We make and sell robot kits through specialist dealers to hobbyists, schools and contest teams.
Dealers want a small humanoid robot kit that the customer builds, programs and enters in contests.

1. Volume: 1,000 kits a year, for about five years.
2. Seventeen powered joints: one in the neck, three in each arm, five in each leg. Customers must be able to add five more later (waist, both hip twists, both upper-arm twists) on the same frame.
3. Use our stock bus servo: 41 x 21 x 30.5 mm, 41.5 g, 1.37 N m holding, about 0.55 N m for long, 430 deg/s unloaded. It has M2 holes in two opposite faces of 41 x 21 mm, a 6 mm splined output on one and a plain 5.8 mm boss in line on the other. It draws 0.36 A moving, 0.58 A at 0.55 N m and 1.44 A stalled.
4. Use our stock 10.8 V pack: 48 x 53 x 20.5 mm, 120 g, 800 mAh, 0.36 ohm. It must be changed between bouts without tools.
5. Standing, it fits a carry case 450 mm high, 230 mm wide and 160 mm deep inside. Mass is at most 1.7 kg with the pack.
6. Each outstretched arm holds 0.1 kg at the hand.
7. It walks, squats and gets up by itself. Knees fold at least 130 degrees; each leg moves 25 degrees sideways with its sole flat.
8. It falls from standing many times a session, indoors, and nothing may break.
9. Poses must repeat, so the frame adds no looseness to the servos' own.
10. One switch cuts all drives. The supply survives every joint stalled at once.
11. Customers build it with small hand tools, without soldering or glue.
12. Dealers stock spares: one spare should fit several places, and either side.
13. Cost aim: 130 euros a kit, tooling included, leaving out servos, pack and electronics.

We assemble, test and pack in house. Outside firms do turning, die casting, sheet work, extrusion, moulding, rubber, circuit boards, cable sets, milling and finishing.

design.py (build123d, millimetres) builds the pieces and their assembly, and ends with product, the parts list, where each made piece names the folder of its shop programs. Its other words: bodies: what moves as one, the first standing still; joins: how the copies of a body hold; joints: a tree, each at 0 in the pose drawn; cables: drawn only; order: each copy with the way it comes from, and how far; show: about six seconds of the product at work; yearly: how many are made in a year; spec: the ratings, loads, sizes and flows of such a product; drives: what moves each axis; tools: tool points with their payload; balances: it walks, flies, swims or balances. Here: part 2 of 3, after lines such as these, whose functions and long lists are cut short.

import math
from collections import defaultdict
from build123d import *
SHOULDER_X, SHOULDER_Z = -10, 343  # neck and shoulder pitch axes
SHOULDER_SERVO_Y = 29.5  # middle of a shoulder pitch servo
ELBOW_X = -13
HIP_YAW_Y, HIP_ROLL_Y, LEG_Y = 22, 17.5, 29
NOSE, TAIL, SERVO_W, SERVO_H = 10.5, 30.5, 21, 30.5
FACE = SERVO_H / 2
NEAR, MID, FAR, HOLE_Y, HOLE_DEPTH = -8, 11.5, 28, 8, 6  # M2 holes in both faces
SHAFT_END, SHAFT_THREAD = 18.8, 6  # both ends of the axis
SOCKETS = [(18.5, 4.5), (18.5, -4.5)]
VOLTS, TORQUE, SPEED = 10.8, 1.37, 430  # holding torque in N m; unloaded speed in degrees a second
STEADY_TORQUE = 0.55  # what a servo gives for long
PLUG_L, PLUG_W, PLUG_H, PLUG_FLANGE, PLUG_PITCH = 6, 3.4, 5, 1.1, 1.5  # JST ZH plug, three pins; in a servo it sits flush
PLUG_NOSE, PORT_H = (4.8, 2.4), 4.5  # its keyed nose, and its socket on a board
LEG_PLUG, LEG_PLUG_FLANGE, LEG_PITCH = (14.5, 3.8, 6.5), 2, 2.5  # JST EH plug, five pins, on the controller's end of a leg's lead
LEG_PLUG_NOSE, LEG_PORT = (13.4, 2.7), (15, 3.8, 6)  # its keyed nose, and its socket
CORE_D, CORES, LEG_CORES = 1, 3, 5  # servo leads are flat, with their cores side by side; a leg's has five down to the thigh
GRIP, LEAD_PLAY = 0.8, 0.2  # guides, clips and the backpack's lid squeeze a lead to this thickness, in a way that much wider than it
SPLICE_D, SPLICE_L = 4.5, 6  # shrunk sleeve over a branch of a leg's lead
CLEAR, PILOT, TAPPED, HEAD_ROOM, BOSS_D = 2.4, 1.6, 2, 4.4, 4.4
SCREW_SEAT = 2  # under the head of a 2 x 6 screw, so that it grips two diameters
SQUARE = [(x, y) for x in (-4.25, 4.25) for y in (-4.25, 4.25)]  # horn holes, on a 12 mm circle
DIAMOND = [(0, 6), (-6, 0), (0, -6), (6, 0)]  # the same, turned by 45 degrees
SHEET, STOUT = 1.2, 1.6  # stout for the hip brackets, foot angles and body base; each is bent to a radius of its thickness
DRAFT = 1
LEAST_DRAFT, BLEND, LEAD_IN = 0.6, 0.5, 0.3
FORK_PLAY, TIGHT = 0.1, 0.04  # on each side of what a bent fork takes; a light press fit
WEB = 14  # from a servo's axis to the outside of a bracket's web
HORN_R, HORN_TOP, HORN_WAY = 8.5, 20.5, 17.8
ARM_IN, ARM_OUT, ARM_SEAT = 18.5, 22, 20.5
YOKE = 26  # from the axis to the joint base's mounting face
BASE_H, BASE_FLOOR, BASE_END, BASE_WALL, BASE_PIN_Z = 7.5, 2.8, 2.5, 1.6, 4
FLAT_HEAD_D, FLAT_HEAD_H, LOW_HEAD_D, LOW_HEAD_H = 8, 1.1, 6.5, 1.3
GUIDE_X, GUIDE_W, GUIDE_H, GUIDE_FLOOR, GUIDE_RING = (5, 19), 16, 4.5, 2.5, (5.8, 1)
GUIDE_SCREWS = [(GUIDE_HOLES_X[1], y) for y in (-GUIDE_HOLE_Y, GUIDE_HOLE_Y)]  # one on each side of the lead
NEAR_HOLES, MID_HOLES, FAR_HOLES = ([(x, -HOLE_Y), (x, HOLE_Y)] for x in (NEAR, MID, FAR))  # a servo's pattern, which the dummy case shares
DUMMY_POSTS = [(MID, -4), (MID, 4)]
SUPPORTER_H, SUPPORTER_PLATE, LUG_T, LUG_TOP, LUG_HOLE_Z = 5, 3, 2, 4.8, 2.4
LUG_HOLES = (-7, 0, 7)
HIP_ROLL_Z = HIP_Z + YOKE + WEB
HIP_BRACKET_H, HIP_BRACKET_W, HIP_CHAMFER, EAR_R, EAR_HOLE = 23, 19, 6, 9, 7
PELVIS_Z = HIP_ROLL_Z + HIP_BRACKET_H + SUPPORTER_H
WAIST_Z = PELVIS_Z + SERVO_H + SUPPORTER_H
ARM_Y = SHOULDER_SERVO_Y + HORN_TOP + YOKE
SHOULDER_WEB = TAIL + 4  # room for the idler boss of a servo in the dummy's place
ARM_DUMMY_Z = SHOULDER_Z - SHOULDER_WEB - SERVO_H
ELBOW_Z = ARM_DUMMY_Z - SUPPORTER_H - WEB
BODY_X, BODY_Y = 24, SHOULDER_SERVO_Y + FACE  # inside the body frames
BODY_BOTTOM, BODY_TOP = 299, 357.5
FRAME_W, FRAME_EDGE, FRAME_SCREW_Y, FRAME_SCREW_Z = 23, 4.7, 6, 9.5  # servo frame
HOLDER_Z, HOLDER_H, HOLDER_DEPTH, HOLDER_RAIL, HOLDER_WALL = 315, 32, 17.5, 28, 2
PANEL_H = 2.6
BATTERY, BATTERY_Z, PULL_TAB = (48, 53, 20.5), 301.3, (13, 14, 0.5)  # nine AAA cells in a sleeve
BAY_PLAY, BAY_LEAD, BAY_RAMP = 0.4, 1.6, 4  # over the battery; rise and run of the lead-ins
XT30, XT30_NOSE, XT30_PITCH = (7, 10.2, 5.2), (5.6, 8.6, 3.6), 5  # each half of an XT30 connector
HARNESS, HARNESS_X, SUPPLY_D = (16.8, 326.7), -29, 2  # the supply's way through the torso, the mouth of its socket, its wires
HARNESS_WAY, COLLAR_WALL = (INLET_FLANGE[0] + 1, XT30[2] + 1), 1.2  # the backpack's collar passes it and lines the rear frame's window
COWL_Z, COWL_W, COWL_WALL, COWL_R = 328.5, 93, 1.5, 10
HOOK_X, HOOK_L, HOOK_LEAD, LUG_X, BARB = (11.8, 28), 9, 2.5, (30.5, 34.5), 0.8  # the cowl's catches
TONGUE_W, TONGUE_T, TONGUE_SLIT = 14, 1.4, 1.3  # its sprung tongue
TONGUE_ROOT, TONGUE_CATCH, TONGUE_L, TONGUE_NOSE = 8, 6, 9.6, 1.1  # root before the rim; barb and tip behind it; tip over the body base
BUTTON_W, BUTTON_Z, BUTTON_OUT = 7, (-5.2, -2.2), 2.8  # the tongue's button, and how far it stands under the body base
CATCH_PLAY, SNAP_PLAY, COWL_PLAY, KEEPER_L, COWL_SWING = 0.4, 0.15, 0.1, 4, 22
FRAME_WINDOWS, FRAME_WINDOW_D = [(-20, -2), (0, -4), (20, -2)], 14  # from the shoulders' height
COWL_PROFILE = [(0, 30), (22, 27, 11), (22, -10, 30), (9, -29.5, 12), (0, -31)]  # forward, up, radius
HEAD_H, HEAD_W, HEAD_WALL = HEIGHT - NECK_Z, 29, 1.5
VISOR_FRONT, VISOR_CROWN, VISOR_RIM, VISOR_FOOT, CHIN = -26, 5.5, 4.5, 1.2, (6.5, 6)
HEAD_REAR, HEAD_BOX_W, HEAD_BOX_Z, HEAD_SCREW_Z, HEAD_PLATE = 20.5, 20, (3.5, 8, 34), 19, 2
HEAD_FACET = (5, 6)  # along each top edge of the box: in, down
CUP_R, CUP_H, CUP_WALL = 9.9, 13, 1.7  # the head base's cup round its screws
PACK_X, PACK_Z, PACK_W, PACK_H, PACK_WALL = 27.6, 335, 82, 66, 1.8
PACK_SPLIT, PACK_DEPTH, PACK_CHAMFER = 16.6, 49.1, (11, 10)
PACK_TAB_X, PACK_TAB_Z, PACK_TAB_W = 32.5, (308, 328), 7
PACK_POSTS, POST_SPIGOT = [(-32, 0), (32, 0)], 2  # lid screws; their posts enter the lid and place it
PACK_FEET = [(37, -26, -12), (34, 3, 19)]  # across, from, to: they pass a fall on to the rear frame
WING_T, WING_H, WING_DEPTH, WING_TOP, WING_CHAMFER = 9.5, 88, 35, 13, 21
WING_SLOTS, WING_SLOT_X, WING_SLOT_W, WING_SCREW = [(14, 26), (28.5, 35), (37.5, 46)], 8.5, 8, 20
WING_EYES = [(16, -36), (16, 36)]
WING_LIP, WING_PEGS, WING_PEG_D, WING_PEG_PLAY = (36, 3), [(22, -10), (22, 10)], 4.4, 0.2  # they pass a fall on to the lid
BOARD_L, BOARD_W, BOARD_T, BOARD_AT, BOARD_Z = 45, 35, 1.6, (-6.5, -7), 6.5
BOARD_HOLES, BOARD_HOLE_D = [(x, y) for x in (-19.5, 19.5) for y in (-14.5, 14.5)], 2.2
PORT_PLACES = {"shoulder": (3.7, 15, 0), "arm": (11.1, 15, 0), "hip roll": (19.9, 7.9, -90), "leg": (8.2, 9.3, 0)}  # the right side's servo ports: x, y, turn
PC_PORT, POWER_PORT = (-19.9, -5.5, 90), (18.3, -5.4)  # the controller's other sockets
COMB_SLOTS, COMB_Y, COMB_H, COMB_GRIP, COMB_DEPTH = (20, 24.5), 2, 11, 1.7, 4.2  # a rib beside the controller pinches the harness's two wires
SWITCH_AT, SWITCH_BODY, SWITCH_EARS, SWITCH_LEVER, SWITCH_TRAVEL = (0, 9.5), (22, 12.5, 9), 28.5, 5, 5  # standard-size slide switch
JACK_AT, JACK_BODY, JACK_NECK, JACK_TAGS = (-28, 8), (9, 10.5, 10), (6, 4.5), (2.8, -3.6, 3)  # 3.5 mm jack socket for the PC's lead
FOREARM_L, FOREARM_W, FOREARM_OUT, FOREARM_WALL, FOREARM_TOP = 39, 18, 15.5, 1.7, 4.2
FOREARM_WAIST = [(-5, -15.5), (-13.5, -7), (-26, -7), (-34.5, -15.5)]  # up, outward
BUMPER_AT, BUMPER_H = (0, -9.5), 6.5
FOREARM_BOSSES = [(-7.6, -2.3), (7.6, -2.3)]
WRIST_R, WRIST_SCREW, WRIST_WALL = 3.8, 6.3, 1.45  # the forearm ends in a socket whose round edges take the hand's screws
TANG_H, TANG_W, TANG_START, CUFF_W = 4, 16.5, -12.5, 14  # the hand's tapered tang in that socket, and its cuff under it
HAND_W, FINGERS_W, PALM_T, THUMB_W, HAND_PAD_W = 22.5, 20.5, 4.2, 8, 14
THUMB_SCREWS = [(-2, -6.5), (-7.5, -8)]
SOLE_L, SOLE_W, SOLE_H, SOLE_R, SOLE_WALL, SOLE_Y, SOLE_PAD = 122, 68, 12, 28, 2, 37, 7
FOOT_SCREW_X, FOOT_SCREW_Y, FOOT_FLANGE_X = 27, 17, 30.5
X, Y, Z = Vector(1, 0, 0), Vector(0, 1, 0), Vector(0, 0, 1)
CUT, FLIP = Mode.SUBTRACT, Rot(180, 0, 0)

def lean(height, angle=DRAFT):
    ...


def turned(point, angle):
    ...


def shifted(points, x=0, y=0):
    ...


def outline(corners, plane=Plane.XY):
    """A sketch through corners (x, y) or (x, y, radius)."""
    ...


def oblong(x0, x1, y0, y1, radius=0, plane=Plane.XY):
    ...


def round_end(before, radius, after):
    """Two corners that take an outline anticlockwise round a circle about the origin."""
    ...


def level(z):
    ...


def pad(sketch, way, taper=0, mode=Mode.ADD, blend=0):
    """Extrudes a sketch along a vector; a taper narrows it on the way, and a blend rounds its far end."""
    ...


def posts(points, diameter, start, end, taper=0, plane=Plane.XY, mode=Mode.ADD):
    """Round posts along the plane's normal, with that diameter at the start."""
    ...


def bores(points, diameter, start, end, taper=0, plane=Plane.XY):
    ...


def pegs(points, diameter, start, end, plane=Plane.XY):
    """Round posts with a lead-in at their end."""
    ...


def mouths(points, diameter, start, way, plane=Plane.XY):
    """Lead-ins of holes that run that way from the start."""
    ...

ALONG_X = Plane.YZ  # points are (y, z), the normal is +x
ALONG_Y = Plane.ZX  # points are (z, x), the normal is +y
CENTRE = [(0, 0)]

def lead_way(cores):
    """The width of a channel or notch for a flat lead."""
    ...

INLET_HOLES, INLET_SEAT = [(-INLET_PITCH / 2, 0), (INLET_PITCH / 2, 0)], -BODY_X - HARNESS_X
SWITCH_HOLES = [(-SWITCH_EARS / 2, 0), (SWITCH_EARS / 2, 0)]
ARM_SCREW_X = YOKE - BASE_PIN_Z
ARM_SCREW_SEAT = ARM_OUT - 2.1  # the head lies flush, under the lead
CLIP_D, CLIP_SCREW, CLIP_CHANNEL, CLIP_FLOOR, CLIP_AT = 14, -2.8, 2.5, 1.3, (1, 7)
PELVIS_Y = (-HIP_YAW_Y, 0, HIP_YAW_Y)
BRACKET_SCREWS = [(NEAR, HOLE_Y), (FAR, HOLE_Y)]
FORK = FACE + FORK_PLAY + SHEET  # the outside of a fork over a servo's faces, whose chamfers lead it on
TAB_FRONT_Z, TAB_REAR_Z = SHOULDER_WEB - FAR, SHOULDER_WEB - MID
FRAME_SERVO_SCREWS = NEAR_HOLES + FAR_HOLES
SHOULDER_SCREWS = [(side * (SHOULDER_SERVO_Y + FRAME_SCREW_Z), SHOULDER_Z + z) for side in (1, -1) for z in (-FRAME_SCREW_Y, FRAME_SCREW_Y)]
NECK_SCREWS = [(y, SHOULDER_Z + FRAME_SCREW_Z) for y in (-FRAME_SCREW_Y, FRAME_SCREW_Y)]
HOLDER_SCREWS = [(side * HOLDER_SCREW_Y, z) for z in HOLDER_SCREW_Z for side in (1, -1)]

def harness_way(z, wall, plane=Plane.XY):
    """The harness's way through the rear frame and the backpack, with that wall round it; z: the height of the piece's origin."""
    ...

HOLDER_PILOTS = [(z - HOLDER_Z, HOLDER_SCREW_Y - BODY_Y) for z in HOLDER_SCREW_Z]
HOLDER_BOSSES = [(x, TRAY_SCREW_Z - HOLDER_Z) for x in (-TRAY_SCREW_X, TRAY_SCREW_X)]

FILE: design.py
def make_battery_holder():
    """z points out of the torso's side. The battery slides in between the lower rail, the shelf and the side guide; the harness runs on the shelf."""
    half, spread, room = HOLDER_H / 2, lean(HOLDER_RAIL, LEAST_DRAFT), BODY_X - HOLDER_WALL
    floor, shelf, roof = BATTERY_Z - 0.1 - HOLDER_Z, BATTERY_Z + BATTERY[2] + BAY_PLAY - HOLDER_Z, HARNESS[1] + XT30[2] / 2 + 0.4 - HOLDER_Z
    guide, mouth = (floor + shelf) / 2, 2 - room
    with BuildPart() as holder:
        pad(outline([(-half, 0, 1), (-half - spread, -HOLDER_RAIL), (half + spread, -HOLDER_RAIL), (half, 0)], ALONG_X.offset(-BODY_X)), X * 2 * BODY_X)
        with BuildPart():  # ribbed panel
            pad(outline([(-9, 0), (12, 0), (10, PANEL_H), (-7, PANEL_H)], ALONG_X.offset(-BODY_X)), X * 2 * BODY_X)
            for y in (-2.8, 5):
                pad(outline([(y - 1.2, PANEL_H), (y - 0.5, 1), (y + 0.5, 1), (y + 1.2, PANEL_H)], ALONG_X.offset(-BODY_X)), X * 2 * BODY_X, mode=CUT)
            pad(outline([(PANEL_H, -1.2), (1.2, -0.5), (1.2, 0.5), (PANEL_H, 1.2)], ALONG_Y.offset(-2.8)), Y * 7.8, mode=CUT)
        pad(oblong(-16, 16, -6, 5.5, 1, level(-HOLDER_WALL)), Z * 1.5, 20, CUT)
        pad(oblong(-room, room, floor, roof, 1, level(-HOLDER_RAIL)), Z * (HOLDER_RAIL - HOLDER_WALL), LEAST_DRAFT, CUT)
        pad(oblong(-room - 1, room + 1, shelf - spread, shelf + 1.8, 0, level(-HOLDER_WALL)), Z * (HOLDER_WALL - HOLDER_RAIL), LEAST_DRAFT)
        pad(oblong(-room - 1, room + 1, guide - 0.7, guide + 0.7, 0, level(-0.4)), Z * (0.4 - HOLDER_DEPTH), LEAST_DRAFT)
        for end in (1, -1):
            pad(oblong(end * (room - 2), end * (BODY_X + 1), -HOLDER_H, HOLDER_H, 0, level(-HOLDER_DEPTH)), Z * -HOLDER_RAIL, -DRAFT, CUT)
            for y, _ in HOLDER_PILOTS:
                pad(oblong(end * (BODY_X - 6), end * (BODY_X - 1), y - 2.2, y + 2.2, 0.6, level(-HOLDER_WALL)), Z * (HOLDER_WALL - HOLDER_DEPTH), LEAST_DRAFT)
            bores(HOLDER_PILOTS, PILOT, end * BODY_X, end * (BODY_X - 6), plane=ALONG_X)
        for end in (1, -1):  # lead-ins of rail, shelf and side guide, at both ends so that the holder fits either side
            for y, rise in ((floor, -BAY_LEAD), (shelf, BAY_LEAD - BAY_PLAY - 0.2)):
                ramp = [(end * (mouth - BAY_RAMP / 4), y + 1.25 * rise), (end * (mouth + 1.5 * BAY_RAMP), y - rise / 2), (end * (mouth - BAY_RAMP / 4), y - rise / 2)]
                pad(outline(ramp, level(-HOLDER_RAIL)), Z * (HOLDER_RAIL - HOLDER_DEPTH), LEAST_DRAFT, CUT)
            ramp = [(BAY_LEAD - HOLDER_DEPTH, -end * BODY_X), (-HOLDER_DEPTH, end * (BAY_RAMP - BODY_X - 0.5)), (-HOLDER_DEPTH, -end * BODY_X)]
            pad(outline(ramp, ALONG_Y.offset(floor - BAY_LEAD)), Y * (shelf - floor + 2 * BAY_LEAD - BAY_PLAY), mode=CUT)
        posts(HOLDER_BOSSES, BOSS_D, -HOLDER_WALL, -7, DRAFT)
        bores(HOLDER_BOSSES, PILOT, 0, -5.6)
    return holder.part


TRAY_Y = WAIST_Z + STOUT - COWL_Z  # the body base's top
HOOK_Y, TONGUE_Y = BODY_TOP + COWL_PLAY - COWL_Z, TRAY_Y + 0.4  # the undersides of the catches
KEEPER_Y = SHOULDER_Z + FRAME_WINDOWS[1][1] + FRAME_WINDOW_D / 2 - COWL_PLAY - COWL_Z


def cowl_body(inset):
    """The chest cowl's form, that much under its skin: z points forward from its rim, y up."""
    (_, top), *nose, (_, bottom) = COWL_PROFILE
    back, half = -COWL_R - 5, COWL_W / 2 - inset
    profile = outline([(top + 2, back), *[(y, z, r) for z, y, r in nose], (bottom - 2.5, back)], ALONG_X.offset(-COWL_W))
    with BuildPart() as body:
        pad(offset(profile, -inset, mode=Mode.PRIVATE) if inset else profile, X * 2 * COWL_W)
        sides = [(-20, -half - lean(20)), (30, -half + lean(30)), (30, half - lean(30)), (-20, half + lean(20))]
        pad(outline(sides, ALONG_Y.offset(-COWL_W)), Y * 2 * COWL_W, mode=Mode.INTERSECT)
        flanks = body.faces().sort_by(Axis.X)
        fillet([edge for face in (flanks[0], flanks[-1]) for edge in face.edges() if edge.center().Z > back + 3], COWL_R - inset)
        split(bisect_by=level(-1 if inset else 0), keep=Keep.TOP)
    return body.part


def barb(y, z):
    """A catch under the height y: a square face at z, and a shallow lead-in behind it."""
    return [(y + 0.5, z), (y - BARB - COWL_PLAY, z), (y - BARB - COWL_PLAY, z - 1), (y + 0.3, z - 3.6), (y + 0.5, z - 3.6)]


def tongue_slit(side):
    """It frees the tongue from the cowl's lower wall."""
    near, far, slope = TONGUE_W / 2, TONGUE_W / 2 + TONGUE_SLIT, lean(TONGUE_ROOT, LEAST_DRAFT)
    return outline([(0, side * near), (TONGUE_ROOT, side * (near + slope), 0.5), (TONGUE_ROOT, side * (far - slope), 0.5), (0, side * far)], ALONG_Y.offset(TRAY_Y - 2))


def make_chest_cowl():
    """It hooks over the front frame and swings down; then its lugs under the frame and its keeper in the frame's middle window stop it from rising.

    Its tongue rides up on the body base's edge and clicks into its bay. A finger on the button under the base lifts it out, to reach the battery.
    """
    depth, half, under = COWL_PROFILE[1][0], TONGUE_W / 2, BODY_BOTTOM - COWL_PLAY - COWL_Z
    with BuildPart() as ribs:
        pad(oblong(-0.6, 0.6, KEEPER_Y - 3, HOOK_Y + 2), Z * depth, -LEAST_DRAFT)
        for side in (1, -1):
            pad(oblong(side * 11.5, side * 12.5, -22, -8), Z * depth, -LEAST_DRAFT)  # keeps the battery in
            pad(oblong(side * LUG_X[0], side * LUG_X[1], under - 4, under), Z * depth, -DRAFT)
            for y in (-12, 14):  # stops on the front frame
                pad(oblong(side * (BODY_Y - 2.5), side * COWL_W / 2, y - 0.5, y + 0.5), Z * depth, -LEAST_DRAFT)
    with BuildPart() as room:
        add(cowl_body(COWL_WALL))
        add(ribs.part, mode=CUT)
    with BuildPart() as cowl:
        add(cowl_body(0))
        add(room.part, mode=CUT)
        for side in (1, -1):
            hook = oblong(side * HOOK_X[0], side * HOOK_X[1], HOOK_Y, HOOK_Y + 2.7)
            pad(hook, Z * 6, DRAFT)
            pad(hook, Z * -HOOK_L, DRAFT)
            taper = [(-HOOK_LEAD, side * HOOK_X[0]), (-HOOK_L, side * (HOOK_X[0] + HOOK_LEAD)), (-HOOK_L, side * HOOK_X[0])]
            pad(outline(taper, ALONG_Y.offset(HOOK_Y)), Y * 3, mode=CUT)  # centres the cowl on the neck's frame
            pad(outline(barb(HOOK_Y, -SHEET - CATCH_PLAY), ALONG_X.offset(side * (HOOK_X[1] - 1))), X * -side * 6)
            pad(oblong(side * LUG_X[0], side * LUG_X[1], under - 1.2, under), Z * (0.1 - SHEET))
        pad(oblong(-0.6, 0.6, KEEPER_Y - 3, KEEPER_Y), Z * -KEEPER_L, DRAFT)
        root, top = TONGUE_ROOT - 3, TONGUE_Y + TONGUE_T
        tongue = [(TONGUE_Y, root), (TONGUE_Y, -TONGUE_CATCH), (TRAY_Y - BARB, -TONGUE_CATCH), (TRAY_Y - BARB, -TONGUE_CATCH - 0.6),
                  (TRAY_Y + TONGUE_NOSE, -TONGUE_L), (top - lean(root + TONGUE_L, LEAST_DRAFT), -TONGUE_L), (top, root)]
        pad(outline(tongue, ALONG_X.offset(-half)), X * TONGUE_W)
        pad(oblong(-half - 0.5, half + 0.5, TRAY_Y - 2, TONGUE_Y), Z * TONGUE_ROOT, -LEAST_DRAFT, CUT)
        for side in (1, -1):
            pad(tongue_slit(side), Y * 7, mode=CUT)
        pad(oblong(*BUTTON_Z, -BUTTON_W / 2, BUTTON_W / 2, 1, ALONG_Y.offset(TONGUE_Y)), Y * (TRAY_Y - STOUT - BUTTON_OUT - TONGUE_Y), 2 * DRAFT, blend=BLEND)
    return cowl.part


# ---- Head

def visor_body(inset):
    """The visor's form, that much under its skin."""
    half, front, rear = HEAD_W / 2 - inset, VISOR_FRONT + inset, VISOR_RIM + 2
    cheek, slope = half - lean(rear - front), lean(rear - front, LEAST_DRAFT)
    with BuildPart() as body:
        with BuildSketch():
            with BuildLine():
                Polyline((front + VISOR_CROWN, cheek), (rear, half), (rear, -half), (front + VISOR_CROWN, -cheek))
                ThreePointArc((front + VISOR_CROWN, -cheek), (front, 0), (front + VISOR_CROWN, cheek))
            make_face()
        extrude(amount=HEAD_H)
        fillet(body.edges().filter_by(Axis.Z).group_by(Axis.X)[0], 3 - inset)
        low, high = VISOR_FOOT + inset, HEAD_H - inset
        pad(outline([(low, rear), (low + slope, front - 1), (high - slope, front - 1), (high, rear)], ALONG_Y.offset(-HEAD_W)), Y * 2 * HEAD_W, mode=Mode.INTERSECT)
        radius, (run, rise) = (cheek ** 2 + VISOR_CROWN ** 2) / (2 * VISOR_CROWN), CHIN
        chin = [(-radius + 1.5 * run - 0.4 * inset, low - rise / 2), (-radius - run / 2 - 0.4 * inset, low + 1.5 * rise), (-radius - run, low - rise / 2)]
        with Locations((front + radius, 0)):  # the chin follows the curve of the face
            add(revolve(Rot(0, 0, -90) * outline(chin, Plane.XZ), Axis.Z, 180, mode=Mode.PRIVATE), mode=CUT)
    return body.part


VISOR_MOUTH = [(VISOR_RIM + 1, -CUP_R - 0.5), (VISOR_RIM + 1, CUP_R + 0.5), (-CUP_R - 0.3, CUP_R + 0.2, CUP_R), (-CUP_R - 0.3, -CUP_R - 0.2, CUP_R)]
HEAD_JOINT = Plane((VISOR_RIM, 0, 0), x_dir=Y, z_dir=X - Z * lean(1, LEAST_DRAFT))  # where the visor meets the head base


def make_visor():
    with BuildPart() as visor:
        add(visor_body(0))
        add(visor_body(HEAD_WALL), mode=CUT)
        posts([(0, HEAD_SCREW_Z)], BOSS_D, VISOR_FRONT + 1, VISOR_RIM + 1, 0.5, ALONG_X)
        split(bisect_by=HEAD_JOINT, keep=Keep.BOTTOM)
        pad(outline(VISOR_MOUTH), Z * 5, mode=CUT)
        bores([(0, HEAD_SCREW_Z)], PILOT, VISOR_RIM + 1, VISOR_RIM - 5, plane=ALONG_X)
    return visor.part


def cup(radius, rear, z):
    ends = [(rear, -radius), (rear, radius)]
    return outline(ends + round_end(ends[1], radius, ends[0]), level(z))


def head_facets(inset):
    """The box's section seen from behind, that much under its skin."""
    run, drop = HEAD_FACET
    y, z = HEAD_BOX_W / 2, HEAD_BOX_Z[2] - inset * math.hypot(run, drop) / run
    half = [(y + run, 0), (y + run, z - 2 * drop), (y - 1.5 * run, z + drop / 2)]
    return outline(half + [(-y, z) for y, z in half[::-1]], ALONG_X)


def make_head_base():
    half, box, (low, step, high), rear = HEAD_W / 2, HEAD_BOX_W / 2, HEAD_BOX_Z, VISOR_RIM + HEAD_PLATE + lean(HEAD_H, LEAST_DRAFT)
    with BuildPart() as base:
        pad(oblong(VISOR_RIM, rear + 0.4, -half, half), Z * HEAD_H, LEAST_DRAFT)
        pad(outline([(HEAD_H + 1, VISOR_RIM + 1.2), (HEAD_H + 1, rear + 1), (HEAD_H - 3, rear + 1)], ALONG_Y.offset(-HEAD_W)), Y * 2 * HEAD_W, mode=CUT)
        pad(oblong(0, HEAD_REAR, -HEAD_W, HEAD_W), Z * VISOR_FOOT, mode=CUT)
        pad(cup(CUP_R, VISOR_RIM + HEAD_PLATE, 0), Z * CUP_H, DRAFT)
        pad(cup(CUP_R - CUP_WALL + lean(CUP_H), VISOR_RIM - 0.2, CUP_H), Z * (SCREW_SEAT - CUP_H), DRAFT, CUT)
        with BuildPart():
            pad(outline([(VISOR_RIM + 0.8, -box), (HEAD_REAR, -box, 2), (HEAD_REAR, box, 2), (VISOR_RIM + 0.8, box)], level(low)), Z * (high - low), LEAST_DRAFT)
            pad(head_facets(0), X * HEAD_W, mode=Mode.INTERSECT)
        with BuildPart(mode=CUT):
            pad(oblong(rear + 0.4, HEAD_REAR - HEAD_WALL, HEAD_WALL - box, box - HEAD_WALL, 0.8, level(low)), Z * (high - low - HEAD_WALL), LEAST_DRAFT)
            pad(head_facets(HEAD_WALL), X * HEAD_W, mode=Mode.INTERSECT)
        pad(outline([(low - 1, 13), (step, 14.5), (step, HEAD_REAR + 1), (low - 1, HEAD_REAR + 1)], ALONG_Y.offset(-HEAD_W)), Y * 2 * HEAD_W, mode=CUT)
        bores(CENTRE, LOW_HEAD_D + 0.5, 0, BASE_FLOOR)
        bores(DIAMOND[:3], CLEAR, 0, BASE_FLOOR)
        bores([(0, HEAD_SCREW_Z)], 5, HEAD_REAR, VISOR_RIM + HEAD_PLATE, plane=ALONG_X)
        bores([(0, HEAD_SCREW_Z)], CLEAR, HEAD_REAR, VISOR_RIM, plane=ALONG_X)
    return base.part


# ---- Backpack: x across the robot, y up, z backward

PACK_TAB_HOLES = [(z - PACK_Z, PACK_TAB_X - PACK_X) for z in PACK_TAB_Z]
BOARD_BOSSES = shifted(BOARD_HOLES, *BOARD_AT)
ARM_NOTCH, SHOULDER_NOTCH, LEG_NOTCH, HIP_NOTCH = 12, 18, 9, 19  # each lead lies flat in a notch of the base's rim, where the lid clamps it
NOTCHES = {(use, side): (Vector(x, y, PACK_SPLIT), way, cores) for side in (-1, 1) for use, x, y, way, cores in (
    ("arm", side * PACK_W / 2, ARM_NOTCH, X * side, CORES), ("shoulder", side * SHOULDER_NOTCH, PACK_H / 2, Y, CORES),
    ("leg", side * LEG_NOTCH, -PACK_H / 2, -Y, LEG_CORES), ("hip roll", side * HIP_NOTCH, -PACK_H / 2, -Y, CORES))}
LID_SEAT = PACK_SPLIT + POST_SPIGOT + SCREW_SEAT
WING_PILOTS = [(y, PACK_SPLIT + WING_SLOT_X) for y in (-WING_SCREW, WING_SCREW)]


def switch_window():
    (x, z), reach = SWITCH_AT, (SWITCH_LEVER + SWITCH_TRAVEL) / 2 + 0.5
    return oblong(z - SWITCH_LEVER / 2 - 0.5, z + SWITCH_LEVER / 2 + 0.5, x - reach, x + reach, 0.5, ALONG_Y.offset(PACK_H / 2))


def lead_notch(at, way, cores):
    """Its section through the wall, with the outer edge broken, and its width as a vector."""
    across = way.cross(Z) * lead_way(cores)
    section = [(-PACK_WALL - 1, 0), (-PACK_WALL - 1, -GRIP), (-LEAD_IN, -GRIP), (LEAD_IN, -GRIP - 2 * LEAD_IN), (LEAD_IN, 0)]
    return outline(section, Plane(at - across / 2, x_dir=way, z_dir=across)), across


def make_backpack_base():
    half, top = PACK_W / 2, PACK_H / 2
    inner = (PACK_WALL - half, half - PACK_WALL, PACK_WALL - top, top - PACK_WALL)
    with BuildPart() as base:
        pad(outline([(lean(PACK_SPLIT) - top, 0, 1.5), (top, 0, 1.5), (top, PACK_SPLIT), (-top, PACK_SPLIT)], ALONG_X.offset(-half)), X * PACK_W)
        pad(oblong(*inner, 1.5, level(PACK_SPLIT)), Z * (PACK_WALL - PACK_SPLIT), LEAST_DRAFT, CUT, BLEND)
        for side in (1, -1):
            for y, z in PACK_TAB_HOLES:
                pad(oblong(side * (half - 5.6), side * (half - 1), y - 2.2, y + 2.2, 0.6, level(PACK_WALL)), Z * (z + 2.4 - PACK_WALL), DRAFT)
            bores(PACK_TAB_HOLES, PILOT, side * half, side * (half - 5.6), plane=ALONG_X)
            pad(outline([(0, side * (half - 1)), (1, side * half), (0, side * half)], ALONG_Y.offset(-top)), Y * PACK_H, mode=CUT)  # leads it between the tabs
            for x, y0, y1 in PACK_FEET:
                pad(oblong(side * x - 1, side * x + 1, y0, y1, 0.5), Z * (BODY_X + SHEET - PACK_X), DRAFT)
        for notch in NOTCHES.values():
            pad(*lead_notch(*notch), mode=CUT)
        pad(oblong(COMB_SLOTS[0] - 2.8, COMB_SLOTS[1] + 2.8, COMB_Y - 0.9, COMB_Y + 0.9, 0, level(PACK_WALL)), Z * (COMB_H - PACK_WALL), LEAST_DRAFT)
        for x in COMB_SLOTS:
            half = [(COMB_H - COMB_DEPTH, COMB_GRIP / 2 - lean(COMB_DEPTH) / 2, 0.6), (COMB_H - 0.8, COMB_GRIP / 2 + lean(COMB_DEPTH) / 2, 0), (COMB_H, SUPPLY_D / 2 + LEAD_IN, 0)]
            pad(outline(shifted(half + [(z, -y, r) for z, y, r in half[::-1]], y=x), ALONG_Y.offset(COMB_Y - 1)), Y * 2, mode=CUT)
        posts(BOARD_BOSSES, BOSS_D + 0.2, PACK_WALL, BOARD_Z, DRAFT)
        bores(BOARD_BOSSES, PILOT, BOARD_Z, 1.2)
        posts(PACK_POSTS, BOSS_D + 0.1, PACK_WALL, PACK_SPLIT + POST_SPIGOT, LEAST_DRAFT)
        bores(PACK_POSTS, PILOT, PACK_SPLIT + POST_SPIGOT, PACK_SPLIT + POST_SPIGOT - 5)
        collar = BODY_X + 0.1 - PACK_X
        pad(harness_way(PACK_Z, COLLAR_WALL), Z * collar, DRAFT)
        pad(harness_way(PACK_Z, 0, level(PACK_WALL)), Z * (collar - PACK_WALL), -LEAST_DRAFT, CUT)
        bores(shifted(NECK_SCREWS, y=-PACK_Z), 5.6, 0, PACK_WALL)  # a driver reaches the neck's frame through these
        bores([JACK_AT[::-1]], JACK_NECK[0] + 0.2, top, top - 3, plane=ALONG_Y)
        x, z = SWITCH_AT
        bores([(z, x + dx) for dx, _ in SWITCH_HOLES], CLEAR, top, top - 3, plane=ALONG_Y)
        pad(switch_window(), Y * -3, mode=CUT)
    return base.part


def lid_profile(inset):
    top, (drop, run), rear = PACK_H / 2 - inset, PACK_CHAMFER, PACK_DEPTH - inset
    half = [(top, PACK_SPLIT), (top - lean(PACK_DEPTH - PACK_SPLIT), rear - run + 0.6 * inset, 2), (top - drop + 0.6 * inset, rear, 2)]
    return half + [(-y, *rest) for y, *rest in half[::-1]]


def make_backpack_lid():
    half, inner = PACK_W / 2, PACK_W / 2 - PACK_WALL
    with BuildPart() as room:
        pad(outline(lid_profile(PACK_WALL), ALONG_X.offset(-half)), X * PACK_W)
        pad(oblong(-inner, inner, -PACK_H, PACK_H, 0, level(PACK_SPLIT)), Z * PACK_DEPTH, LEAST_DRAFT, Mode.INTERSECT)
        posts(PACK_POSTS, 7.2, PACK_SPLIT, PACK_DEPTH, -LEAST_DRAFT, mode=CUT)
        for side in (1, -1):
            for y, z in WING_PILOTS:
                pad(oblong(side * (half - 4.2), side * half, y - 2.1, y + 2.1, 0, level(z - 2.4)), Z * (PACK_DEPTH - z + 2), -0.5, CUT)
    with BuildPart() as lid:
        pad(outline(lid_profile(0), ALONG_X.offset(-half)), X * PACK_W)
        add(room.part, mode=CUT)
        bores(PACK_POSTS, HEAD_ROOM, LID_SEAT, PACK_DEPTH, -LEAST_DRAFT)
        bores(PACK_POSTS, BOSS_D, PACK_SPLIT, PACK_SPLIT + POST_SPIGOT)
        mouths(PACK_POSTS, BOSS_D, PACK_SPLIT, 1)
        bores(PACK_POSTS, CLEAR, PACK_SPLIT, PACK_DEPTH)
        for side in (1, -1):
            bores(WING_PILOTS, PILOT, side * half, side * (half - 5), plane=ALONG_X)
            bores([(y, PACK_SPLIT + x) for x, y in WING_PEGS], WING_PEG_D + WING_PEG_PLAY, side * half, side * (half - 3), plane=ALONG_X)
        for y in range(-12, 13, 6):  # vents
            pad(oblong(-16, 16, y - 1, y + 1, 0.9, level(PACK_DEPTH)), Z * -PACK_WALL, mode=CUT)
    return lid.part


WING_SCREWS = [(WING_SLOT_X, y) for y in (-WING_SCREW, WING_SCREW)]


def wing_rim(inset, rear=None):
    top, rear = WING_H / 2 - inset, rear or WING_DEPTH - inset
    half = [(inset, -top, 3), (WING_TOP - 0.4 * inset, -top, 3), (rear, WING_CHAMFER - top - 0.6 * (WING_DEPTH - rear), 3)]
    return outline(half + [(x, -y, r) for x, y, r in half[::-1]])


def make_backpack_wing():
    """Guard on each side of the backpack: x backward, y up, z outward. Its rear wall runs on as a lip behind the lid."""
    x0, x1 = WING_SLOT_X - WING_SLOT_W / 2, WING_SLOT_X + WING_SLOT_W / 2
    lid, floor, (lip, lap) = PACK_DEPTH - PACK_SPLIT + 0.05, WING_T - 2.4, WING_LIP
    with BuildPart() as wing:
        pad(wing_rim(0), Z * WING_T, 2 * DRAFT)
        chamfer(wing.edges().group_by(Axis.Z)[-1], 1)
        pad(wing_rim(PACK_WALL, lid), Z * floor, 2 * DRAFT, CUT, BLEND)
        pad(oblong(lid, WING_DEPTH, -lip / 2, lip / 2), Z * -lap, DRAFT, blend=BLEND)
        posts(WING_PEGS, WING_PEG_D, 0, floor, -DRAFT)
        pegs(WING_PEGS, WING_PEG_D, 0, -PACK_WALL - LEAD_IN)
        for x, y in WING_PEGS:
            pad(oblong(x, lid + 0.5, y - 0.7, y + 0.7, 0, level(floor)), Z * (0.3 - floor), DRAFT)
        bores(WING_PEGS, 2, -PACK_WALL - LEAD_IN, floor - 1, LEAST_DRAFT)
        bores(WING_EYES, 2, floor - 1, WING_T)
        posts(WING_SCREWS, 7, 0, WING_T - 2, -DRAFT)
        for side in (1, -1):
            for y0, y1 in WING_SLOTS:
                pad(oblong(x0, x1, side * y0, side * y1, 1, level(WING_T)), Z * -1.2, 10, CUT)
        bores(WING_SCREWS, HEAD_ROOM, SCREW_SEAT, WING_T, -DRAFT)
        bores(WING_SCREWS, CLEAR, 0, WING_T)
    return wing.part


def make_controller():
    with BuildPart() as board:
        pad(oblong(-BOARD_L / 2, BOARD_L / 2, -BOARD_W / 2, BOARD_W / 2), Z * BOARD_T)
        bores(BOARD_HOLES, BOARD_HOLE_D, 0, BOARD_T)
        bores(shifted([(0, -XT30_PITCH / 2), (0, XT30_PITCH / 2)], *POWER_PORT), 2.7, 0, BOARD_T)  # the supply socket's pins
    return board.part


# ---- Forearm and hand

WRIST_Y, TANG_END, NECK_END = WRIST_R - FOREARM_L, FOREARM_OUT - FOREARM_WALL, 9
WRIST_SCREWS = [(x, WRIST_Y) for x in (-WRIST_SCREW, WRIST_SCREW)]
FOREARM_RIM = [(1, -FOREARM_OUT), *FOREARM_WAIST, (-FOREARM_L - 1, -FOREARM_OUT)]


def wrist_section(radius):
    return oblong(-WRIST_SCREW - radius, WRIST_SCREW + radius, WRIST_Y - radius, WRIST_Y + radius, radius - 0.05, level(-FOREARM_OUT))


def neck_slot():
    """The hand's neck passes it, in the socket's floor."""
    end, narrow = NECK_END + 0.3, PALM_T / 2 + 0.1
    wide = narrow + lean(end + FOREARM_OUT, LEAST_DRAFT)
    return outline([(-FOREARM_OUT, -wide), (end, -narrow), (end, narrow), (-FOREARM_OUT, wide)], ALONG_Y.offset(-FOREARM_L - 1))


def make_forearm():
    """A trough that is open toward the body: x fore and aft, y up from the joint base, z outward."""
    half, spread = FOREARM_W / 2, lean(2 * FOREARM_OUT, LEAST_DRAFT)
    inner = half - FOREARM_WALL + spread / 2
    with BuildPart() as forearm:
        section = [(-FOREARM_OUT, -half - spread / 2), (FOREARM_OUT, spread / 2 - half, 1), (FOREARM_OUT, half - spread / 2, 1), (-FOREARM_OUT, half + spread / 2)]
        pad(outline(section, ALONG_Y), Y * WRIST_Y)
        pad(wrist_section(WRIST_R), Z * 2 * FOREARM_OUT, LEAST_DRAFT)
        posts(FOREARM_BOSSES, BOSS_D, -FOREARM_OUT, FOREARM_OUT, LEAST_DRAFT)
        pad(outline([*FOREARM_RIM, (-FOREARM_L - 1, FOREARM_OUT), (1, FOREARM_OUT)], ALONG_X.offset(-FOREARM_W)), X * 2 * FOREARM_W, mode=Mode.INTERSECT)
        for y0, y1 in ((-19, spread - FOREARM_TOP), (WRIST_Y + WRIST_R, -20.2)):  # a rib stays between the two rooms
            pad(oblong(-inner, inner, y0, y1, 1, level(-FOREARM_OUT)), Z * (FOREARM_OUT + TANG_END), LEAST_DRAFT, CUT)
        pad(wrist_section(WRIST_R - WRIST_WALL), Z * (FOREARM_OUT + TANG_END), LEAST_DRAFT, CUT)
        pad(neck_slot(), Y * (WRIST_R + 1), mode=CUT)
        bores(FOREARM_BOSSES, PILOT, FOREARM_OUT, FOREARM_OUT - 4)
        posts([BUMPER_AT], BOSS_D, FOREARM_OUT - FOREARM_WALL, FOREARM_OUT - 6, DRAFT)
        bores([BUMPER_AT], PILOT, FOREARM_OUT, FOREARM_OUT - 6)
        bores(WRIST_SCREWS, CLEAR, FOREARM_OUT, FOREARM_OUT - FOREARM_WALL)
        bores(SQUARE, PILOT, 0, -FOREARM_TOP - 0.5, plane=ALONG_Y)
    return forearm.part


def make_arm_bumper():
    with BuildPart() as bumper:
        posts(CENTRE, 2 * HORN_R, 0, BUMPER_H, DRAFT)
        chamfer(bumper.edges().sort_by(Axis.Z)[-1], 0.6)
        bores([turned((5.6, 0), angle) for angle in range(0, 360, 45)], 2.2, BUMPER_H, 0, DRAFT)
        bores(CENTRE, HEAD_ROOM, SCREW_SEAT, BUMPER_H, -DRAFT)
        bores(CENTRE, CLEAR, 0, BUMPER_H)
    return bumper.part


HAND_BACK = [(7, -2), (7, -15), (6.2, -18), (10, -19), (11, -16), (11, -15), (10.5, -14.4), (11, -13.8), (11, -3.5), (10, -2)]  # outward, up from the wrist; a crease marks the knuckles
FINGERS = [(6.6, -17), (3.5, -23.5), (-7.5, -33.5, 1), (-5.3, -36.3, 1), (6.8, -26), (9.7, -18.3)]
FINGER_GROOVE = [(12, -19.5), (8.2, -19.5), (5.9, -25.3), (-3.5, -33.4), (-3.5, -38), (12, -38)]
PALM = [(-11, WRIST_R), (-11, -11, 2), (-2, -14), (-0.5, -18), (5, -23), (NECK_END, -17), (NECK_END, WRIST_R)]
HAND_PAD = [(9, -3.8), (9, -12.7), (12.5, -11.5, 1.2), (12.5, -5, 1.2)]
HAND_RIBS = [[(0.5, -13), (-0.5, -16), (8, -16), (8, -13)], [(2.2, -6.5), (2.2, -9), (8, -9), (8, -6.5)]]

def make_hand():
    """x outward, y up from the wrist, z fore and aft. Tang and cuff hold the forearm's floor between them; the screws only keep the hand from sliding out."""
    cuff = [(x, lean(x + FOREARM_OUT, LEAST_DRAFT) - 0.05) for x in (9.8, -11.2)] + [(-11.2, -2.2), (9.8, -2.2)]
    upper = [(x, TANG_H / 2 + lean(TANG_END - x, LEAST_DRAFT)) for x in (TANG_END + 3, TANG_START)]
    tang = shifted(upper + [(x, -y) for x, y in upper[::-1]], y=WRIST_R)
    with BuildPart() as hand:
        for corners, width in ((HAND_BACK, HAND_W), (FINGERS, FINGERS_W), (PALM, PALM_T), (cuff, CUFF_W), *[(rib, FINGERS_W - 1) for rib in HAND_RIBS]):
            for way in (1, -1):
                pad(outline(corners), Z * way * width / 2, LEAST_DRAFT)
        for way in (1, -1):
            pad(outline(HAND_PAD), Z * way * HAND_PAD_W / 2, LEAST_DRAFT, blend=1)
            pad(outline(tang), Z * way * TANG_W / 2, LEAST_DRAFT, blend=1.7)
        split(bisect_by=ALONG_X.offset(TANG_END), keep=Keep.BOTTOM)
        pad(outline(FINGER_GROOVE, level(-0.6)), Z * 1.2, mode=CUT)
        bores(THUMB_SCREWS, PILOT, -PALM_T, PALM_T)
        bores([(WRIST_R, z) for z in (-WRIST_SCREW, WRIST_SCREW)], PILOT, TANG_END, TANG_END - 5.2, plane=ALONG_X)
        bores([(-8, 0)], 2, TANG_END, 9.5, plane=ALONG_X)
    return hand.part


def make_thumb():
    band = [(-1, -4.5), (-8.5, -6), (-15, -8, 3), (-19, -16.5, 1), (-15.8, -18.5, 1), (-12.8, -11.7, 2), (-7.5, -10), (-1, -8.5)]
    with BuildPart() as thumb:
        for way in (1, -1):
            pad(outline(band), Z * way * THUMB_W / 2, DRAFT)
            posts(THUMB_SCREWS, 5.4, 0, way * THUMB_W / 2, DRAFT)
            bores(THUMB_SCREWS, CLEAR - 0.1, 0, way * THUMB_W, -DRAFT)
    return thumb.part


# ---- Foot

SOLE_BOSSES = [(x, y) for x in (-FOOT_SCREW_X, FOOT_SCREW_X) for y in (-FOOT_SCREW_Y, FOOT_SCREW_Y)]


def make_sole():
    def rim(inset):
        return oblong(inset - SOLE_L / 2, SOLE_L / 2 - inset, inset - SOLE_W / 2, SOLE_W / 2 - inset, SOLE_R - inset, level(SOLE_H))

    with BuildPart() as sole:
        pad(rim(0), Z * -SOLE_H, 4)
        fillet(sole.edges().group_by(Axis.Z)[0], 3.5)
        with BuildPart(mode=CUT) as tub:
            pad(rim(SOLE_WALL), Z * (SOLE_WALL - SOLE_H), 4)
            fillet(tub.edges().group_by(Axis.Z)[0], 3.5 - SOLE_WALL)
        spare = [(x, y) for x in (-44.5, 44.5) for y in (-FOOT_SCREW_Y, FOOT_SCREW_Y)]
        posts(SOLE_BOSSES + spare, BOSS_D + 0.2, SOLE_WALL, SOLE_PAD, DRAFT)
        for x in (-FOOT_SCREW_X, FOOT_SCREW_X):  # ribs under the foot angles
            pad(oblong(x - 0.7, x + 0.7, -24, 24, 0, level(SOLE_WALL)), Z * (SOLE_PAD - SOLE_WALL), DRAFT)
        rings = [(0, -FOOT_SCREW_Y), (0, FOOT_SCREW_Y)]
        posts(rings, 10, SOLE_WALL, SOLE_WALL + 1, DRAFT)
        bores(rings, 6.5, 0, SOLE_PAD)
        bores(SOLE_BOSSES + spare, PILOT, SOLE_PAD, 1.4)
    return sole.part


# ---- Where each copy stands, on which body, and the order in which the kit goes together

places, bodies, joins, joints, drives, cables = defaultdict(list), defaultdict(list), [], [], [], []


def frame(origin, x=X, z=Z):
    return Plane(origin, x_dir=x, z_dir=z).location


def heading(at, way):
    return Vector((at * Pos(way)).position) - Vector(at.position)


def place(piece, body, at):
    places[piece].append(at)
    bodies[body].append(f"{piece}-{len(places[piece])}")
    return bodies[body][-1]


class Steps(list):
    """A run of assembly steps. put and servo take a way in the frame of what is put, step and group in the product's."""

    def step(self, names, way, travel):
        self.append({"put": names, "from": list(way), "travel": travel})

    def put(self, piece, body, at, way=Z, travel=40):
        self.step([place(piece, body, at)], heading(at, way), travel)
        return self[-1]["put"][0]

    def screws(self, piece, body, at, points, seat, plane=Plane.XY, side=1):
        """Screws through points of the plane, their heads bearing that far out along its normal."""
        at = at * plane.location
        names = [place(piece, body, at * Location((x, y, seat), (180 * (side < 0), 0, 0))) for x, y in points]
        self.step(names, heading(at, Z * side), 14)

    def servo(self, body, driven, at, output, way=Z, travel=45):
        pair = [place("Servo case", body, at), place("Servo output", driven, output)]
        self.step(pair, heading(at, way), travel)
        return pair

    def plugs(self, body, servo, case, sockets=SOCKETS):
        names = [place("Plug", body, servo * Pos(x, y, -FACE) * FLIP) for x, y in sockets]
        joins.extend([name, case, "press"] for name in names)
        self.step(names, heading(servo, -Z), 8)

    def clinch(self, body, sheet, at, points, seat, plane, side):
        """Nuts pressed into a sheet's face that lies that far along the plane's normal and looks to that side."""
        names = [place("Clinch nut", body, at * plane.location * Location((x, y, seat), (180 * (side < 0), 0, 0))) for x, y in points]
        joins.extend([name, sheet, "press"] for name in names)
        self.step(names, heading(at * plane.location, Z * side), 4)

    def group(self, name, steps, way, travel):
        self.append({"group": name, "steps": steps})
        self.step(["@" + name], way, travel)


def axis(name, on, moves, at, direction, limits, servo, **more):
    joints.append({"name": name, "type": "hinge", "on": on, "moves": moves, "at": list(at.position), "axis": list(direction), "range": limits, **more})
    drives.append({"joint": name, "by": servo, "rated": STEADY_TORQUE, "peak": TORQUE, "speed": SPEED, "brake": False})


def base_of(yoke):
    return yoke * frame((YOKE, 0, 0), Z, -X)


def press_on_pegs(name, body):
    """An arm or a shin plate on the pegs of that body's joint base or shin block."""
    joins.append([name, next(bar for bar in bodies[body] if bar.startswith(("Joint base", "Shin block"))), "press"])


def fit_drive_arm(steps, body, yoke):
    press_on_pegs(steps.put("Drive arm", body, yoke, travel=10), body)
    steps.screws("Arm screw", body, yoke, [(ARM_SCREW_X, 0)], ARM_SCREW_SEAT)


def close_yoke(steps, body, carrier, yoke, guide=True):
    """Once the servo sits in the driven arm: horn screw, idler arm, and the guide over the lead that is laid on it."""
    steps.screws("Horn screw", body, yoke, CENTRE, ARM_SEAT)
    idler = yoke * FLIP
    press_on_pegs(steps.put("Idler arm", body, idler, travel=10), body)
    steps.screws("Arm screw", body, idler, [(ARM_SCREW_X, 0)], ARM_SCREW_SEAT)
    steps.screws("Idler screw", carrier, idler, CENTRE, SHAFT_END)
    if guide:
        steps.put("Cable guide", body, idler * Pos(0, 0, ARM_OUT), travel=10)
        steps.screws("Tapping screw 6", body, idler, GUIDE_SCREWS, ARM_OUT + GUIDE_FLOOR)


def fit_supporter(steps, body, dummy):
    steps.put("Arm supporter", body, dummy, -Z, 15)
    for seat, side in ((-NOSE - LUG_T, -1), (TAIL + LUG_T, 1)):
        steps.screws("Tapping screw 6", body, dummy, [(y, LUG_HOLE_Z) for y in (LUG_HOLES[0], LUG_HOLES[-1])], seat, ALONG_X, side)


def screw_bracket(steps, body, bracket):
    for side in (1, -1):
        steps.screws("Screw M2x6", body, bracket, [(z, x) for x, z in BRACKET_SCREWS], side * FORK, ALONG_Y, side)


def roll_block(body, driven, servo, up, yoke):
    """A hip roll or ankle roll servo with its bracket, joint base and horns."""
    steps, bracket = Steps(), frame(servo.position, heading(servo, X), up)
    steps.put("Servo bracket", body, bracket)
    steps.put("Joint base", body, base_of(yoke), travel=15)
    steps.screws("Screw M2x5", body, base_of(yoke), SQUARE, SCREW_SEAT)
    steps.step([place("Nut", body, base_of(yoke) * Pos(x, y, -SHEET) * FLIP) for x, y in SQUARE], -up, 5)
    pair = steps.servo(body, driven, servo, servo, heading(servo.inverse(), -up), 25)
    screw_bracket(steps, body, bracket)
    steps.put("Horn", driven, servo, travel=10)
    steps.put("Free horn", driven, servo * FLIP, travel=10)
    steps.screws("Idler screw", body, servo * FLIP, CENTRE, SHAFT_END)
    return steps, pair


def screw_ears(steps, body, servo):
    for at in (servo, servo * FLIP):
        steps.screws("Tapping screw 6", body, at, SQUARE, HORN_TOP + STOUT)
    steps.screws("Horn screw", body, servo, CENTRE, HORN_TOP)


def fit_plate(steps, piece, body, z, y, side, machine, tapping=()):
    at = frame((0, y, z), X, -Y)
    plate = steps.put(piece, body, at * Pos(0, 0, FACE if side > 0 else -FACE - SHEET), Z * side, 15)
    if tapping:
        press_on_pegs(plate, body)
    for screw, points in (("Screw M2x6", machine), ("Tapping screw 6", tapping)):
        if points:
            steps.screws(screw, body, at, points, side * (FACE + SHEET), side=side)


def upright(tilt):
    return Z * math.cos(math.radians(tilt)) - X * math.sin(math.radians(tilt))


def wire(*stations, finish="black rubber", d=CORE_D):
    """A wire or a sleeve through stations (body, point, direction)."""
    cables.append({"d": d, "finish": finish, "through": [[body, list(point), list(Vector(way).normalized())] for body, point, way in stations]})


def lead(*stations, cores=CORES):
    """A flat lead. A station may end with the step from core to core; else the lead lies as it did at the one before."""
    ways, steps = [Vector(station[2]).normalized() for station in stations], [stations[0][3]]
    for station, before, way in zip(stations[1:], ways, ways[1:]):
        carried = (steps[-1] - (before + way) * steps[-1].dot(way) / (1 + before.dot(way))).normalized() * CORE_D
        step = station[3] if station[3:] else carried
        steps.append(step * math.copysign(1, step.dot(carried)))
    for k in range(cores):
        wire(*[(body, point + step * (k - cores // 2), way) for (body, point, *_), way, step in zip(stations, ways, steps)])


def splice(body, at, way, across):
    """The stations into and out of the sleeve in which a leg's lead branches."""
    ends = [(body, at + way.normalized() * along, way) for along in (0, SPLICE_L)]
    wire(*ends, d=SPLICE_D)
    return [(*end, across * 0.8 * CORE_D) for end in ends]


def socket(servo, toward):
    """The one of a servo's two sockets that lies that way."""
    return SOCKETS[heading(servo, Y).dot(toward) < 0]


def at_plug(body, servo, toward, leaving):
    """The station at a servo's plug; the lead stands on the plug's top."""
    return body, (servo * Pos(*socket(servo, toward), -FACE)).position, heading(servo, -Z if leaving else Z), heading(servo, X * PLUG_PITCH)


def in_guide(body, yoke, outward):
    """Two stations, at the ends of the guide on a yoke's idler arm; outward runs away from the axis."""
    return [(body, (yoke * Pos(x, 0, -ARM_OUT - GRIP / 2)).position, heading(yoke, X * outward), heading(yoke, Y * CORE_D)) for x in GUIDE_X[::outward]]


PACK = frame((PACK_X, 0, PACK_Z), Y, X)
BOARD = PACK * Pos(*BOARD_AT, BOARD_Z)
SERVO_PORTS = {(use, side): (side * x, y, side * turn) for side in (-1, 1) for use, (x, y, turn) in PORT_PLACES.items()}
PORTS = {key: BOARD * Location((x, y, BOARD_T), turn) for key, (x, y, turn) in {**SERVO_PORTS, ("PC", 0): PC_PORT}.items()}
PLUGS = {key: at * Pos(0, 0, LEG_PORT[2] + LEG_PLUG_FLANGE if key[0] == "leg" else PORT_H + PLUG_FLANGE) for key, at in PORTS.items()}
SUPPLY = BOARD * frame((*POWER_PORT, BOARD_T + XT30[0] + XT30_NOSE[0]), Y, -Z)  # the mouths of the two XT30 sockets
INLET = frame((HARNESS_X, *HARNESS), Y, X)
PACK_ROOF = PACK_H / 2 - PACK_WALL - lean(PACK_SPLIT - 5, LEAST_DRAFT)
SWITCH_SEAT, JACK_SEAT = (PACK * frame((x, PACK_ROOF, z), X, Y) for x, z in (SWITCH_AT, JACK_AT))


def servo_unit(driven, at, turn=0):
    """The neck's or a shoulder's servo in its frame, with its horn."""
    unit, horn = Steps(), at * Rot(0, 0, turn)
    carrier = unit.put("Servo frame", "torso", at)
    for end in (1, -1):
        unit.clinch("torso", carrier, at, [(y, FRAME_SCREW_Z) for y in (-FRAME_SCREW_Y, FRAME_SCREW_Y)], end * (BODY_X - SHEET) - SHOULDER_X, ALONG_X, -end)
    pair = unit.servo("torso", driven, at, horn, -Z, 20)
    unit.screws("Screw M2x6", "torso", at, FRAME_SERVO_SCREWS, FACE + SHEET)
    unit.put("Horn", driven, horn, travel=10)
    unit.screws("Horn screw", driven, horn, CENTRE, HORN_TOP)
    return unit, pair


def build_torso(steps):
    """Without the neck: the well between the shoulder servos stays open."""
    cases = [frame((0, 0, PELVIS_Z + SERVO_H), X, -Z)] + [frame((0, side * HIP_YAW_Y, PELVIS_Z)) for side in (-1, 1)]
    over, under = Pos(0, 0, PELVIS_Z + SERVO_H), frame((0, 0, PELVIS_Z), X, -Z)
    steps.put("Waist plate", "torso", under)
    steps.step([place("Dummy case", "torso", at) for at in cases], Z, 40)
    closed, opened = ([shifted(holes, y=y) for y in PELVIS_Y] for holes in (MID_HOLES, DUMMY_POSTS + FAR_HOLES))
    steps.screws("Tapping screw 6", "torso", under, closed[0] + opened[1] + closed[2], SHEET)
    steps.put("Waist plate", "torso", over)
    steps.screws("Tapping screw 6", "torso", over, opened[0] + closed[1] + opened[2], SHEET)
    for at in cases:
        fit_supporter(steps, "torso", at)
    for side in (-1, 1):
        bracket = frame((0, side * HIP_ROLL_Y, HIP_ROLL_Z), X * side)
        steps.put("Hip bracket", "torso", bracket, -Z)
        steps.screws("Tapping screw 6", "torso", bracket, shifted(DIAMOND, y=HIP_YAW_Y - HIP_ROLL_Y), HIP_BRACKET_H - STOUT, side=-1)
    tray = Pos(0, 0, WAIST_Z)
    steps.put("Body base", "torso", tray)
    steps.screws("Tapping screw 6", "torso", tray, DIAMOND, STOUT)
    for side in (-1, 1):
        holder = frame((0, side * BODY_Y, HOLDER_Z), X * -side, Y * side)
        steps.put("Battery holder", "torso", holder, Y)
        steps.screws("Tapping screw 6", "torso", holder, HOLDER_BOSSES, STOUT)
    across = Location()
    steps.put("Rear frame", "torso", frame((BODY_X, 0, SHOULDER_Z), Y, X))
    steps.screws("Tapping screw 6", "torso", across, HOLDER_SCREWS, BODY_X + SHEET, ALONG_X)
    servos = {}
    for name, side in SIDES.items():
        at = frame((SHOULDER_X, side * SHOULDER_SERVO_Y, SHOULDER_Z), X, Y * side)
        unit, pair = servo_unit(name + " shoulder", at)
        steps.group(name + " servo unit", unit, -X, 60)
        servos[name] = at, pair
    steps.screws("Screw M2.5x4", "torso", across, SHOULDER_SCREWS, BODY_X + SHEET, ALONG_X)
    steps.put("Front frame", "torso", frame((-BODY_X, 0, SHOULDER_Z), -Y, -X))
    steps.screws("Screw M2.5x4", "torso", across, SHOULDER_SCREWS, -BODY_X - SHEET, ALONG_X, -1)
    steps.screws("Tapping screw 6", "torso", across, HOLDER_SCREWS, -BODY_X - SHEET, ALONG_X, -1)
    return servos


def build_backpack(steps):
    """The switch harness comes ready made. Before the controller covers the collar, its socket is pushed through that and along the right holder's shelf,
    until its flange meets the front frame; two screws hold it there against the push and pull of the battery's plug.
    """
    board = Steps()
    controller = board.put("Controller", "torso", BOARD)
    sockets = [place("Leg socket" if use == "leg" else "Port socket", "torso", at) for (use, _), at in PORTS.items()] + [place("Supply socket", "torso", SUPPLY)]
    board.step(sockets, X, 10)
    joins.extend([name, controller, "solder"] for name in sockets)
    pack = Steps()
    pack.put("Backpack base", "torso", PACK)
    pair = [place("Switch body", "torso", SWITCH_SEAT), place("Switch lever", "switch lever", SWITCH_SEAT)]
    for names in (pair, [place("PC socket", "torso", JACK_SEAT)]):
        pack.append({"put": names, "path": [list(Z * -7), list(X * 30)]})
    pack.screws("Screw M2x4", "torso", SWITCH_SEAT, SWITCH_HOLES, PACK_H / 2 - PACK_ROOF)
    pack.screws("PC socket nut", "torso", JACK_SEAT, CENTRE, PACK_H / 2 - PACK_ROOF)
    steps.group("backpack", pack, X, 30)
    for side in (1, -1):
        steps.screws("Tapping screw 6", "torso", PACK, PACK_TAB_HOLES, side * (PACK_W / 2 + FORK_PLAY + SHEET), ALONG_X, side)
    steps.put("Harness socket", "torso", INLET, travel=90)
    steps.screws("Screw M2x4", "torso", INLET, INLET_HOLES, INLET_SEAT - SHEET, side=-1)
    steps.group("controller", board, X, 40)
    steps.screws("Tapping screw 6", "torso", BOARD, BOARD_HOLES, BOARD_T)
    joints.append({"name": "power switch", "type": "slide", "on": "torso", "moves": "switch lever", "at": list(SWITCH_SEAT.position), "axis": list(-Y), "range": [0, SWITCH_TRAVEL], "holds_by": pair})
    return sockets


def fit_neck(steps, shoulders):
    """The neck's unit is the hatch over the shoulder servos' sockets: a finger presses their plugs in from above, in the open well.

    Its own plug goes in afterwards, from the battery bay; the lead's loop on the left holder's shelf lets it be lifted out again, plugged in and with the head on.
    """
    for name, sockets in (("left", SOCKETS), ("right", SOCKETS[1:])):
        at, (case, _) = shoulders[name]
        steps.plugs("torso", at, case, sockets)
    at = frame((SHOULDER_X, 0, SHOULDER_Z))
    unit, pair = servo_unit("head", at, 45)
    steps.group("neck servo unit", unit, Z, 40)
    for side in (-1, 1):
        steps.screws("Screw M2.5x4", "torso", Location(), NECK_SCREWS, side * (BODY_X + SHEET), ALONG_X, side)
    plug = place("Plug", "torso", at * Pos(*SOCKETS[1], -FACE) * FLIP)
    steps.append({"put": [plug], "path": [list(Z * -12), list(X * -60)]})
    joins.append([plug, pair[0], "press"])
    return at, pair


def shut_backpack(steps, sockets):
    """Once the limbs are on: every lead is plugged in and laid flat in its notch, and the lid's screws clamp them all."""
    plugs = [place("Leg plug" if use == "leg" else "Plug", "torso", at) for (use, _), at in PLUGS.items()] + [place("Supply plug", "torso", SUPPLY)]
    steps.step(plugs, X, 15)
    joins.extend([plug, port, "press"] for plug, port in zip(plugs, sockets))
    steps.put("Backpack lid", "torso", PACK)
    steps.screws("Tapping screw 6", "torso", PACK, PACK_POSTS, LID_SEAT)
    for side in (-1, 1):
        wing = frame((PACK_X + PACK_SPLIT, side * PACK_W / 2, PACK_Z), X, Y * side)
        steps.put("Backpack wing", "torso", wing, travel=20)
        steps.screws("Tapping screw 6", "torso", wing, WING_SCREWS, SCREW_SEAT)


def build_arm(steps, hand_side, side, pitch, pitch_pair):
    shoulder, upper, fore = (f"{hand_side} {link}" for link in ("shoulder", "upper arm", "forearm"))
    out, centre, elbow_at = Y * side, Vector(SHOULDER_X, side * ARM_Y, SHOULDER_Z), Vector(ELBOW_X, side * ARM_Y, ELBOW_Z)
    roll, yoke = frame(centre, -Z, -X), frame(centre, -out, -X)
    elbow, elbow_yoke = frame(elbow_at, X, -out), frame(elbow_at, -Z, -out)
    dummy, cradle, saddle = Pos(centre.X, centre.Y, ARM_DUMMY_Z), Pos(centre - Z * SHOULDER_WEB), Pos(elbow_at)

    top = Steps()
    top.put("Dummy case", upper, dummy)
    fit_supporter(top, upper, dummy)
    bracket = top.put("Shoulder bracket", upper, cradle)
    for wall in (1, -1):  # the clip needs the outer nut; with both, the bracket fits either arm
        top.clinch(upper, bracket, cradle, [CLIP_AT[::-1]], wall * (WEB - SHEET), ALONG_Y, -wall)
    top.screws("Tapping screw 6", upper, cradle, NEAR_HOLES + DUMMY_POSTS, SHEET)
    roll_pair = top.servo(upper, shoulder, roll, yoke, -X)
    for end, z in ((-1, TAB_FRONT_Z), (1, TAB_REAR_Z)):
        top.screws("Screw M2x6", upper, cradle, [(-HOLE_Y, z), (HOLE_Y, z)], end * FORK, ALONG_X, end)
    top.put("Servo bracket", upper, saddle, -Z)
    top.screws("Tapping screw 6", upper, saddle, shifted(DIAMOND, SHOULDER_X - ELBOW_X), WEB - SHEET, side=-1)
    elbow_pair = top.servo(upper, fore, elbow, elbow_yoke, heading(elbow.inverse(), -Z), 25)
    screw_bracket(top, upper, saddle)
    top.plugs(upper, roll, roll_pair[0])
    top.plugs(upper, elbow, elbow_pair[0], [socket(elbow, -Z)])
    clip = cradle * frame((CLIP_AT[0] - CLIP_SCREW, side * WEB, CLIP_AT[1]), X, out)
    top.put("Cable clip", upper, clip, travel=10)
    top.screws("Screw M2.5x4", upper, clip, [(CLIP_SCREW, 0)], CLIP_FLOOR)

    arm, forearm, wrist = Steps(), frame(elbow_at - Z * YOKE, Z.cross(out), out), frame(elbow_at - Z * (YOKE + FOREARM_L), out, out.cross(Z))
    arm.put("Forearm", fore, forearm)
    arm.put("Hand", fore, wrist, (-X - Y * lean(1, LEAST_DRAFT)).normalized(), 32)  # along the socket's drafted floor
    arm.screws("Tapping screw 6", fore, forearm, WRIST_SCREWS, FOREARM_OUT)
    arm.put("Thumb", fore, wrist * Pos(0, 0, -side * (PALM_T + THUMB_W) / 2), Z * -side, 15)
    arm.screws("Tapping screw 12", fore, wrist, THUMB_SCREWS, -side * (PALM_T / 2 + THUMB_W), side=-side)
    arm.put("Arm bumper", fore, forearm * Pos(*BUMPER_AT, FOREARM_OUT), travel=10)
    arm.screws("Tapping screw 6", fore, forearm, [BUMPER_AT], FOREARM_OUT + SCREW_SEAT)
    arm.put("Joint base", fore, base_of(elbow_yoke), travel=15)
    arm.screws("Tapping screw 6", fore, base_of(elbow_yoke), SQUARE, SCREW_SEAT)
    fit_drive_arm(arm, fore, elbow_yoke)
    arm.group(upper, top, out, 50)
    close_yoke(arm, fore, upper, elbow_yoke, guide=False)

    steps.put("Joint base", shoulder, base_of(yoke), travel=15)
    steps.screws("Tapping screw 6", shoulder, base_of(yoke), SQUARE, SCREW_SEAT)
    fit_drive_arm(steps, shoulder, yoke)
    steps.append({"group": hand_side + " arm", "steps": arm})
    steps.append({"put": [f"@{hand_side} arm"], "path": [list(X * 6), list(out * 60)]})
    close_yoke(steps, shoulder, upper, yoke)

    axis(shoulder + " pitch", "torso", shoulder, pitch, Y, [-135, 135], pitch_pair)
    axis(shoulder + " roll", shoulder, upper, roll, X * side, [0, 180], roll_pair)
    axis(hand_side + " elbow", upper, fore, elbow, Y, [0, 120], elbow_pair)
    return roll, yoke, elbow
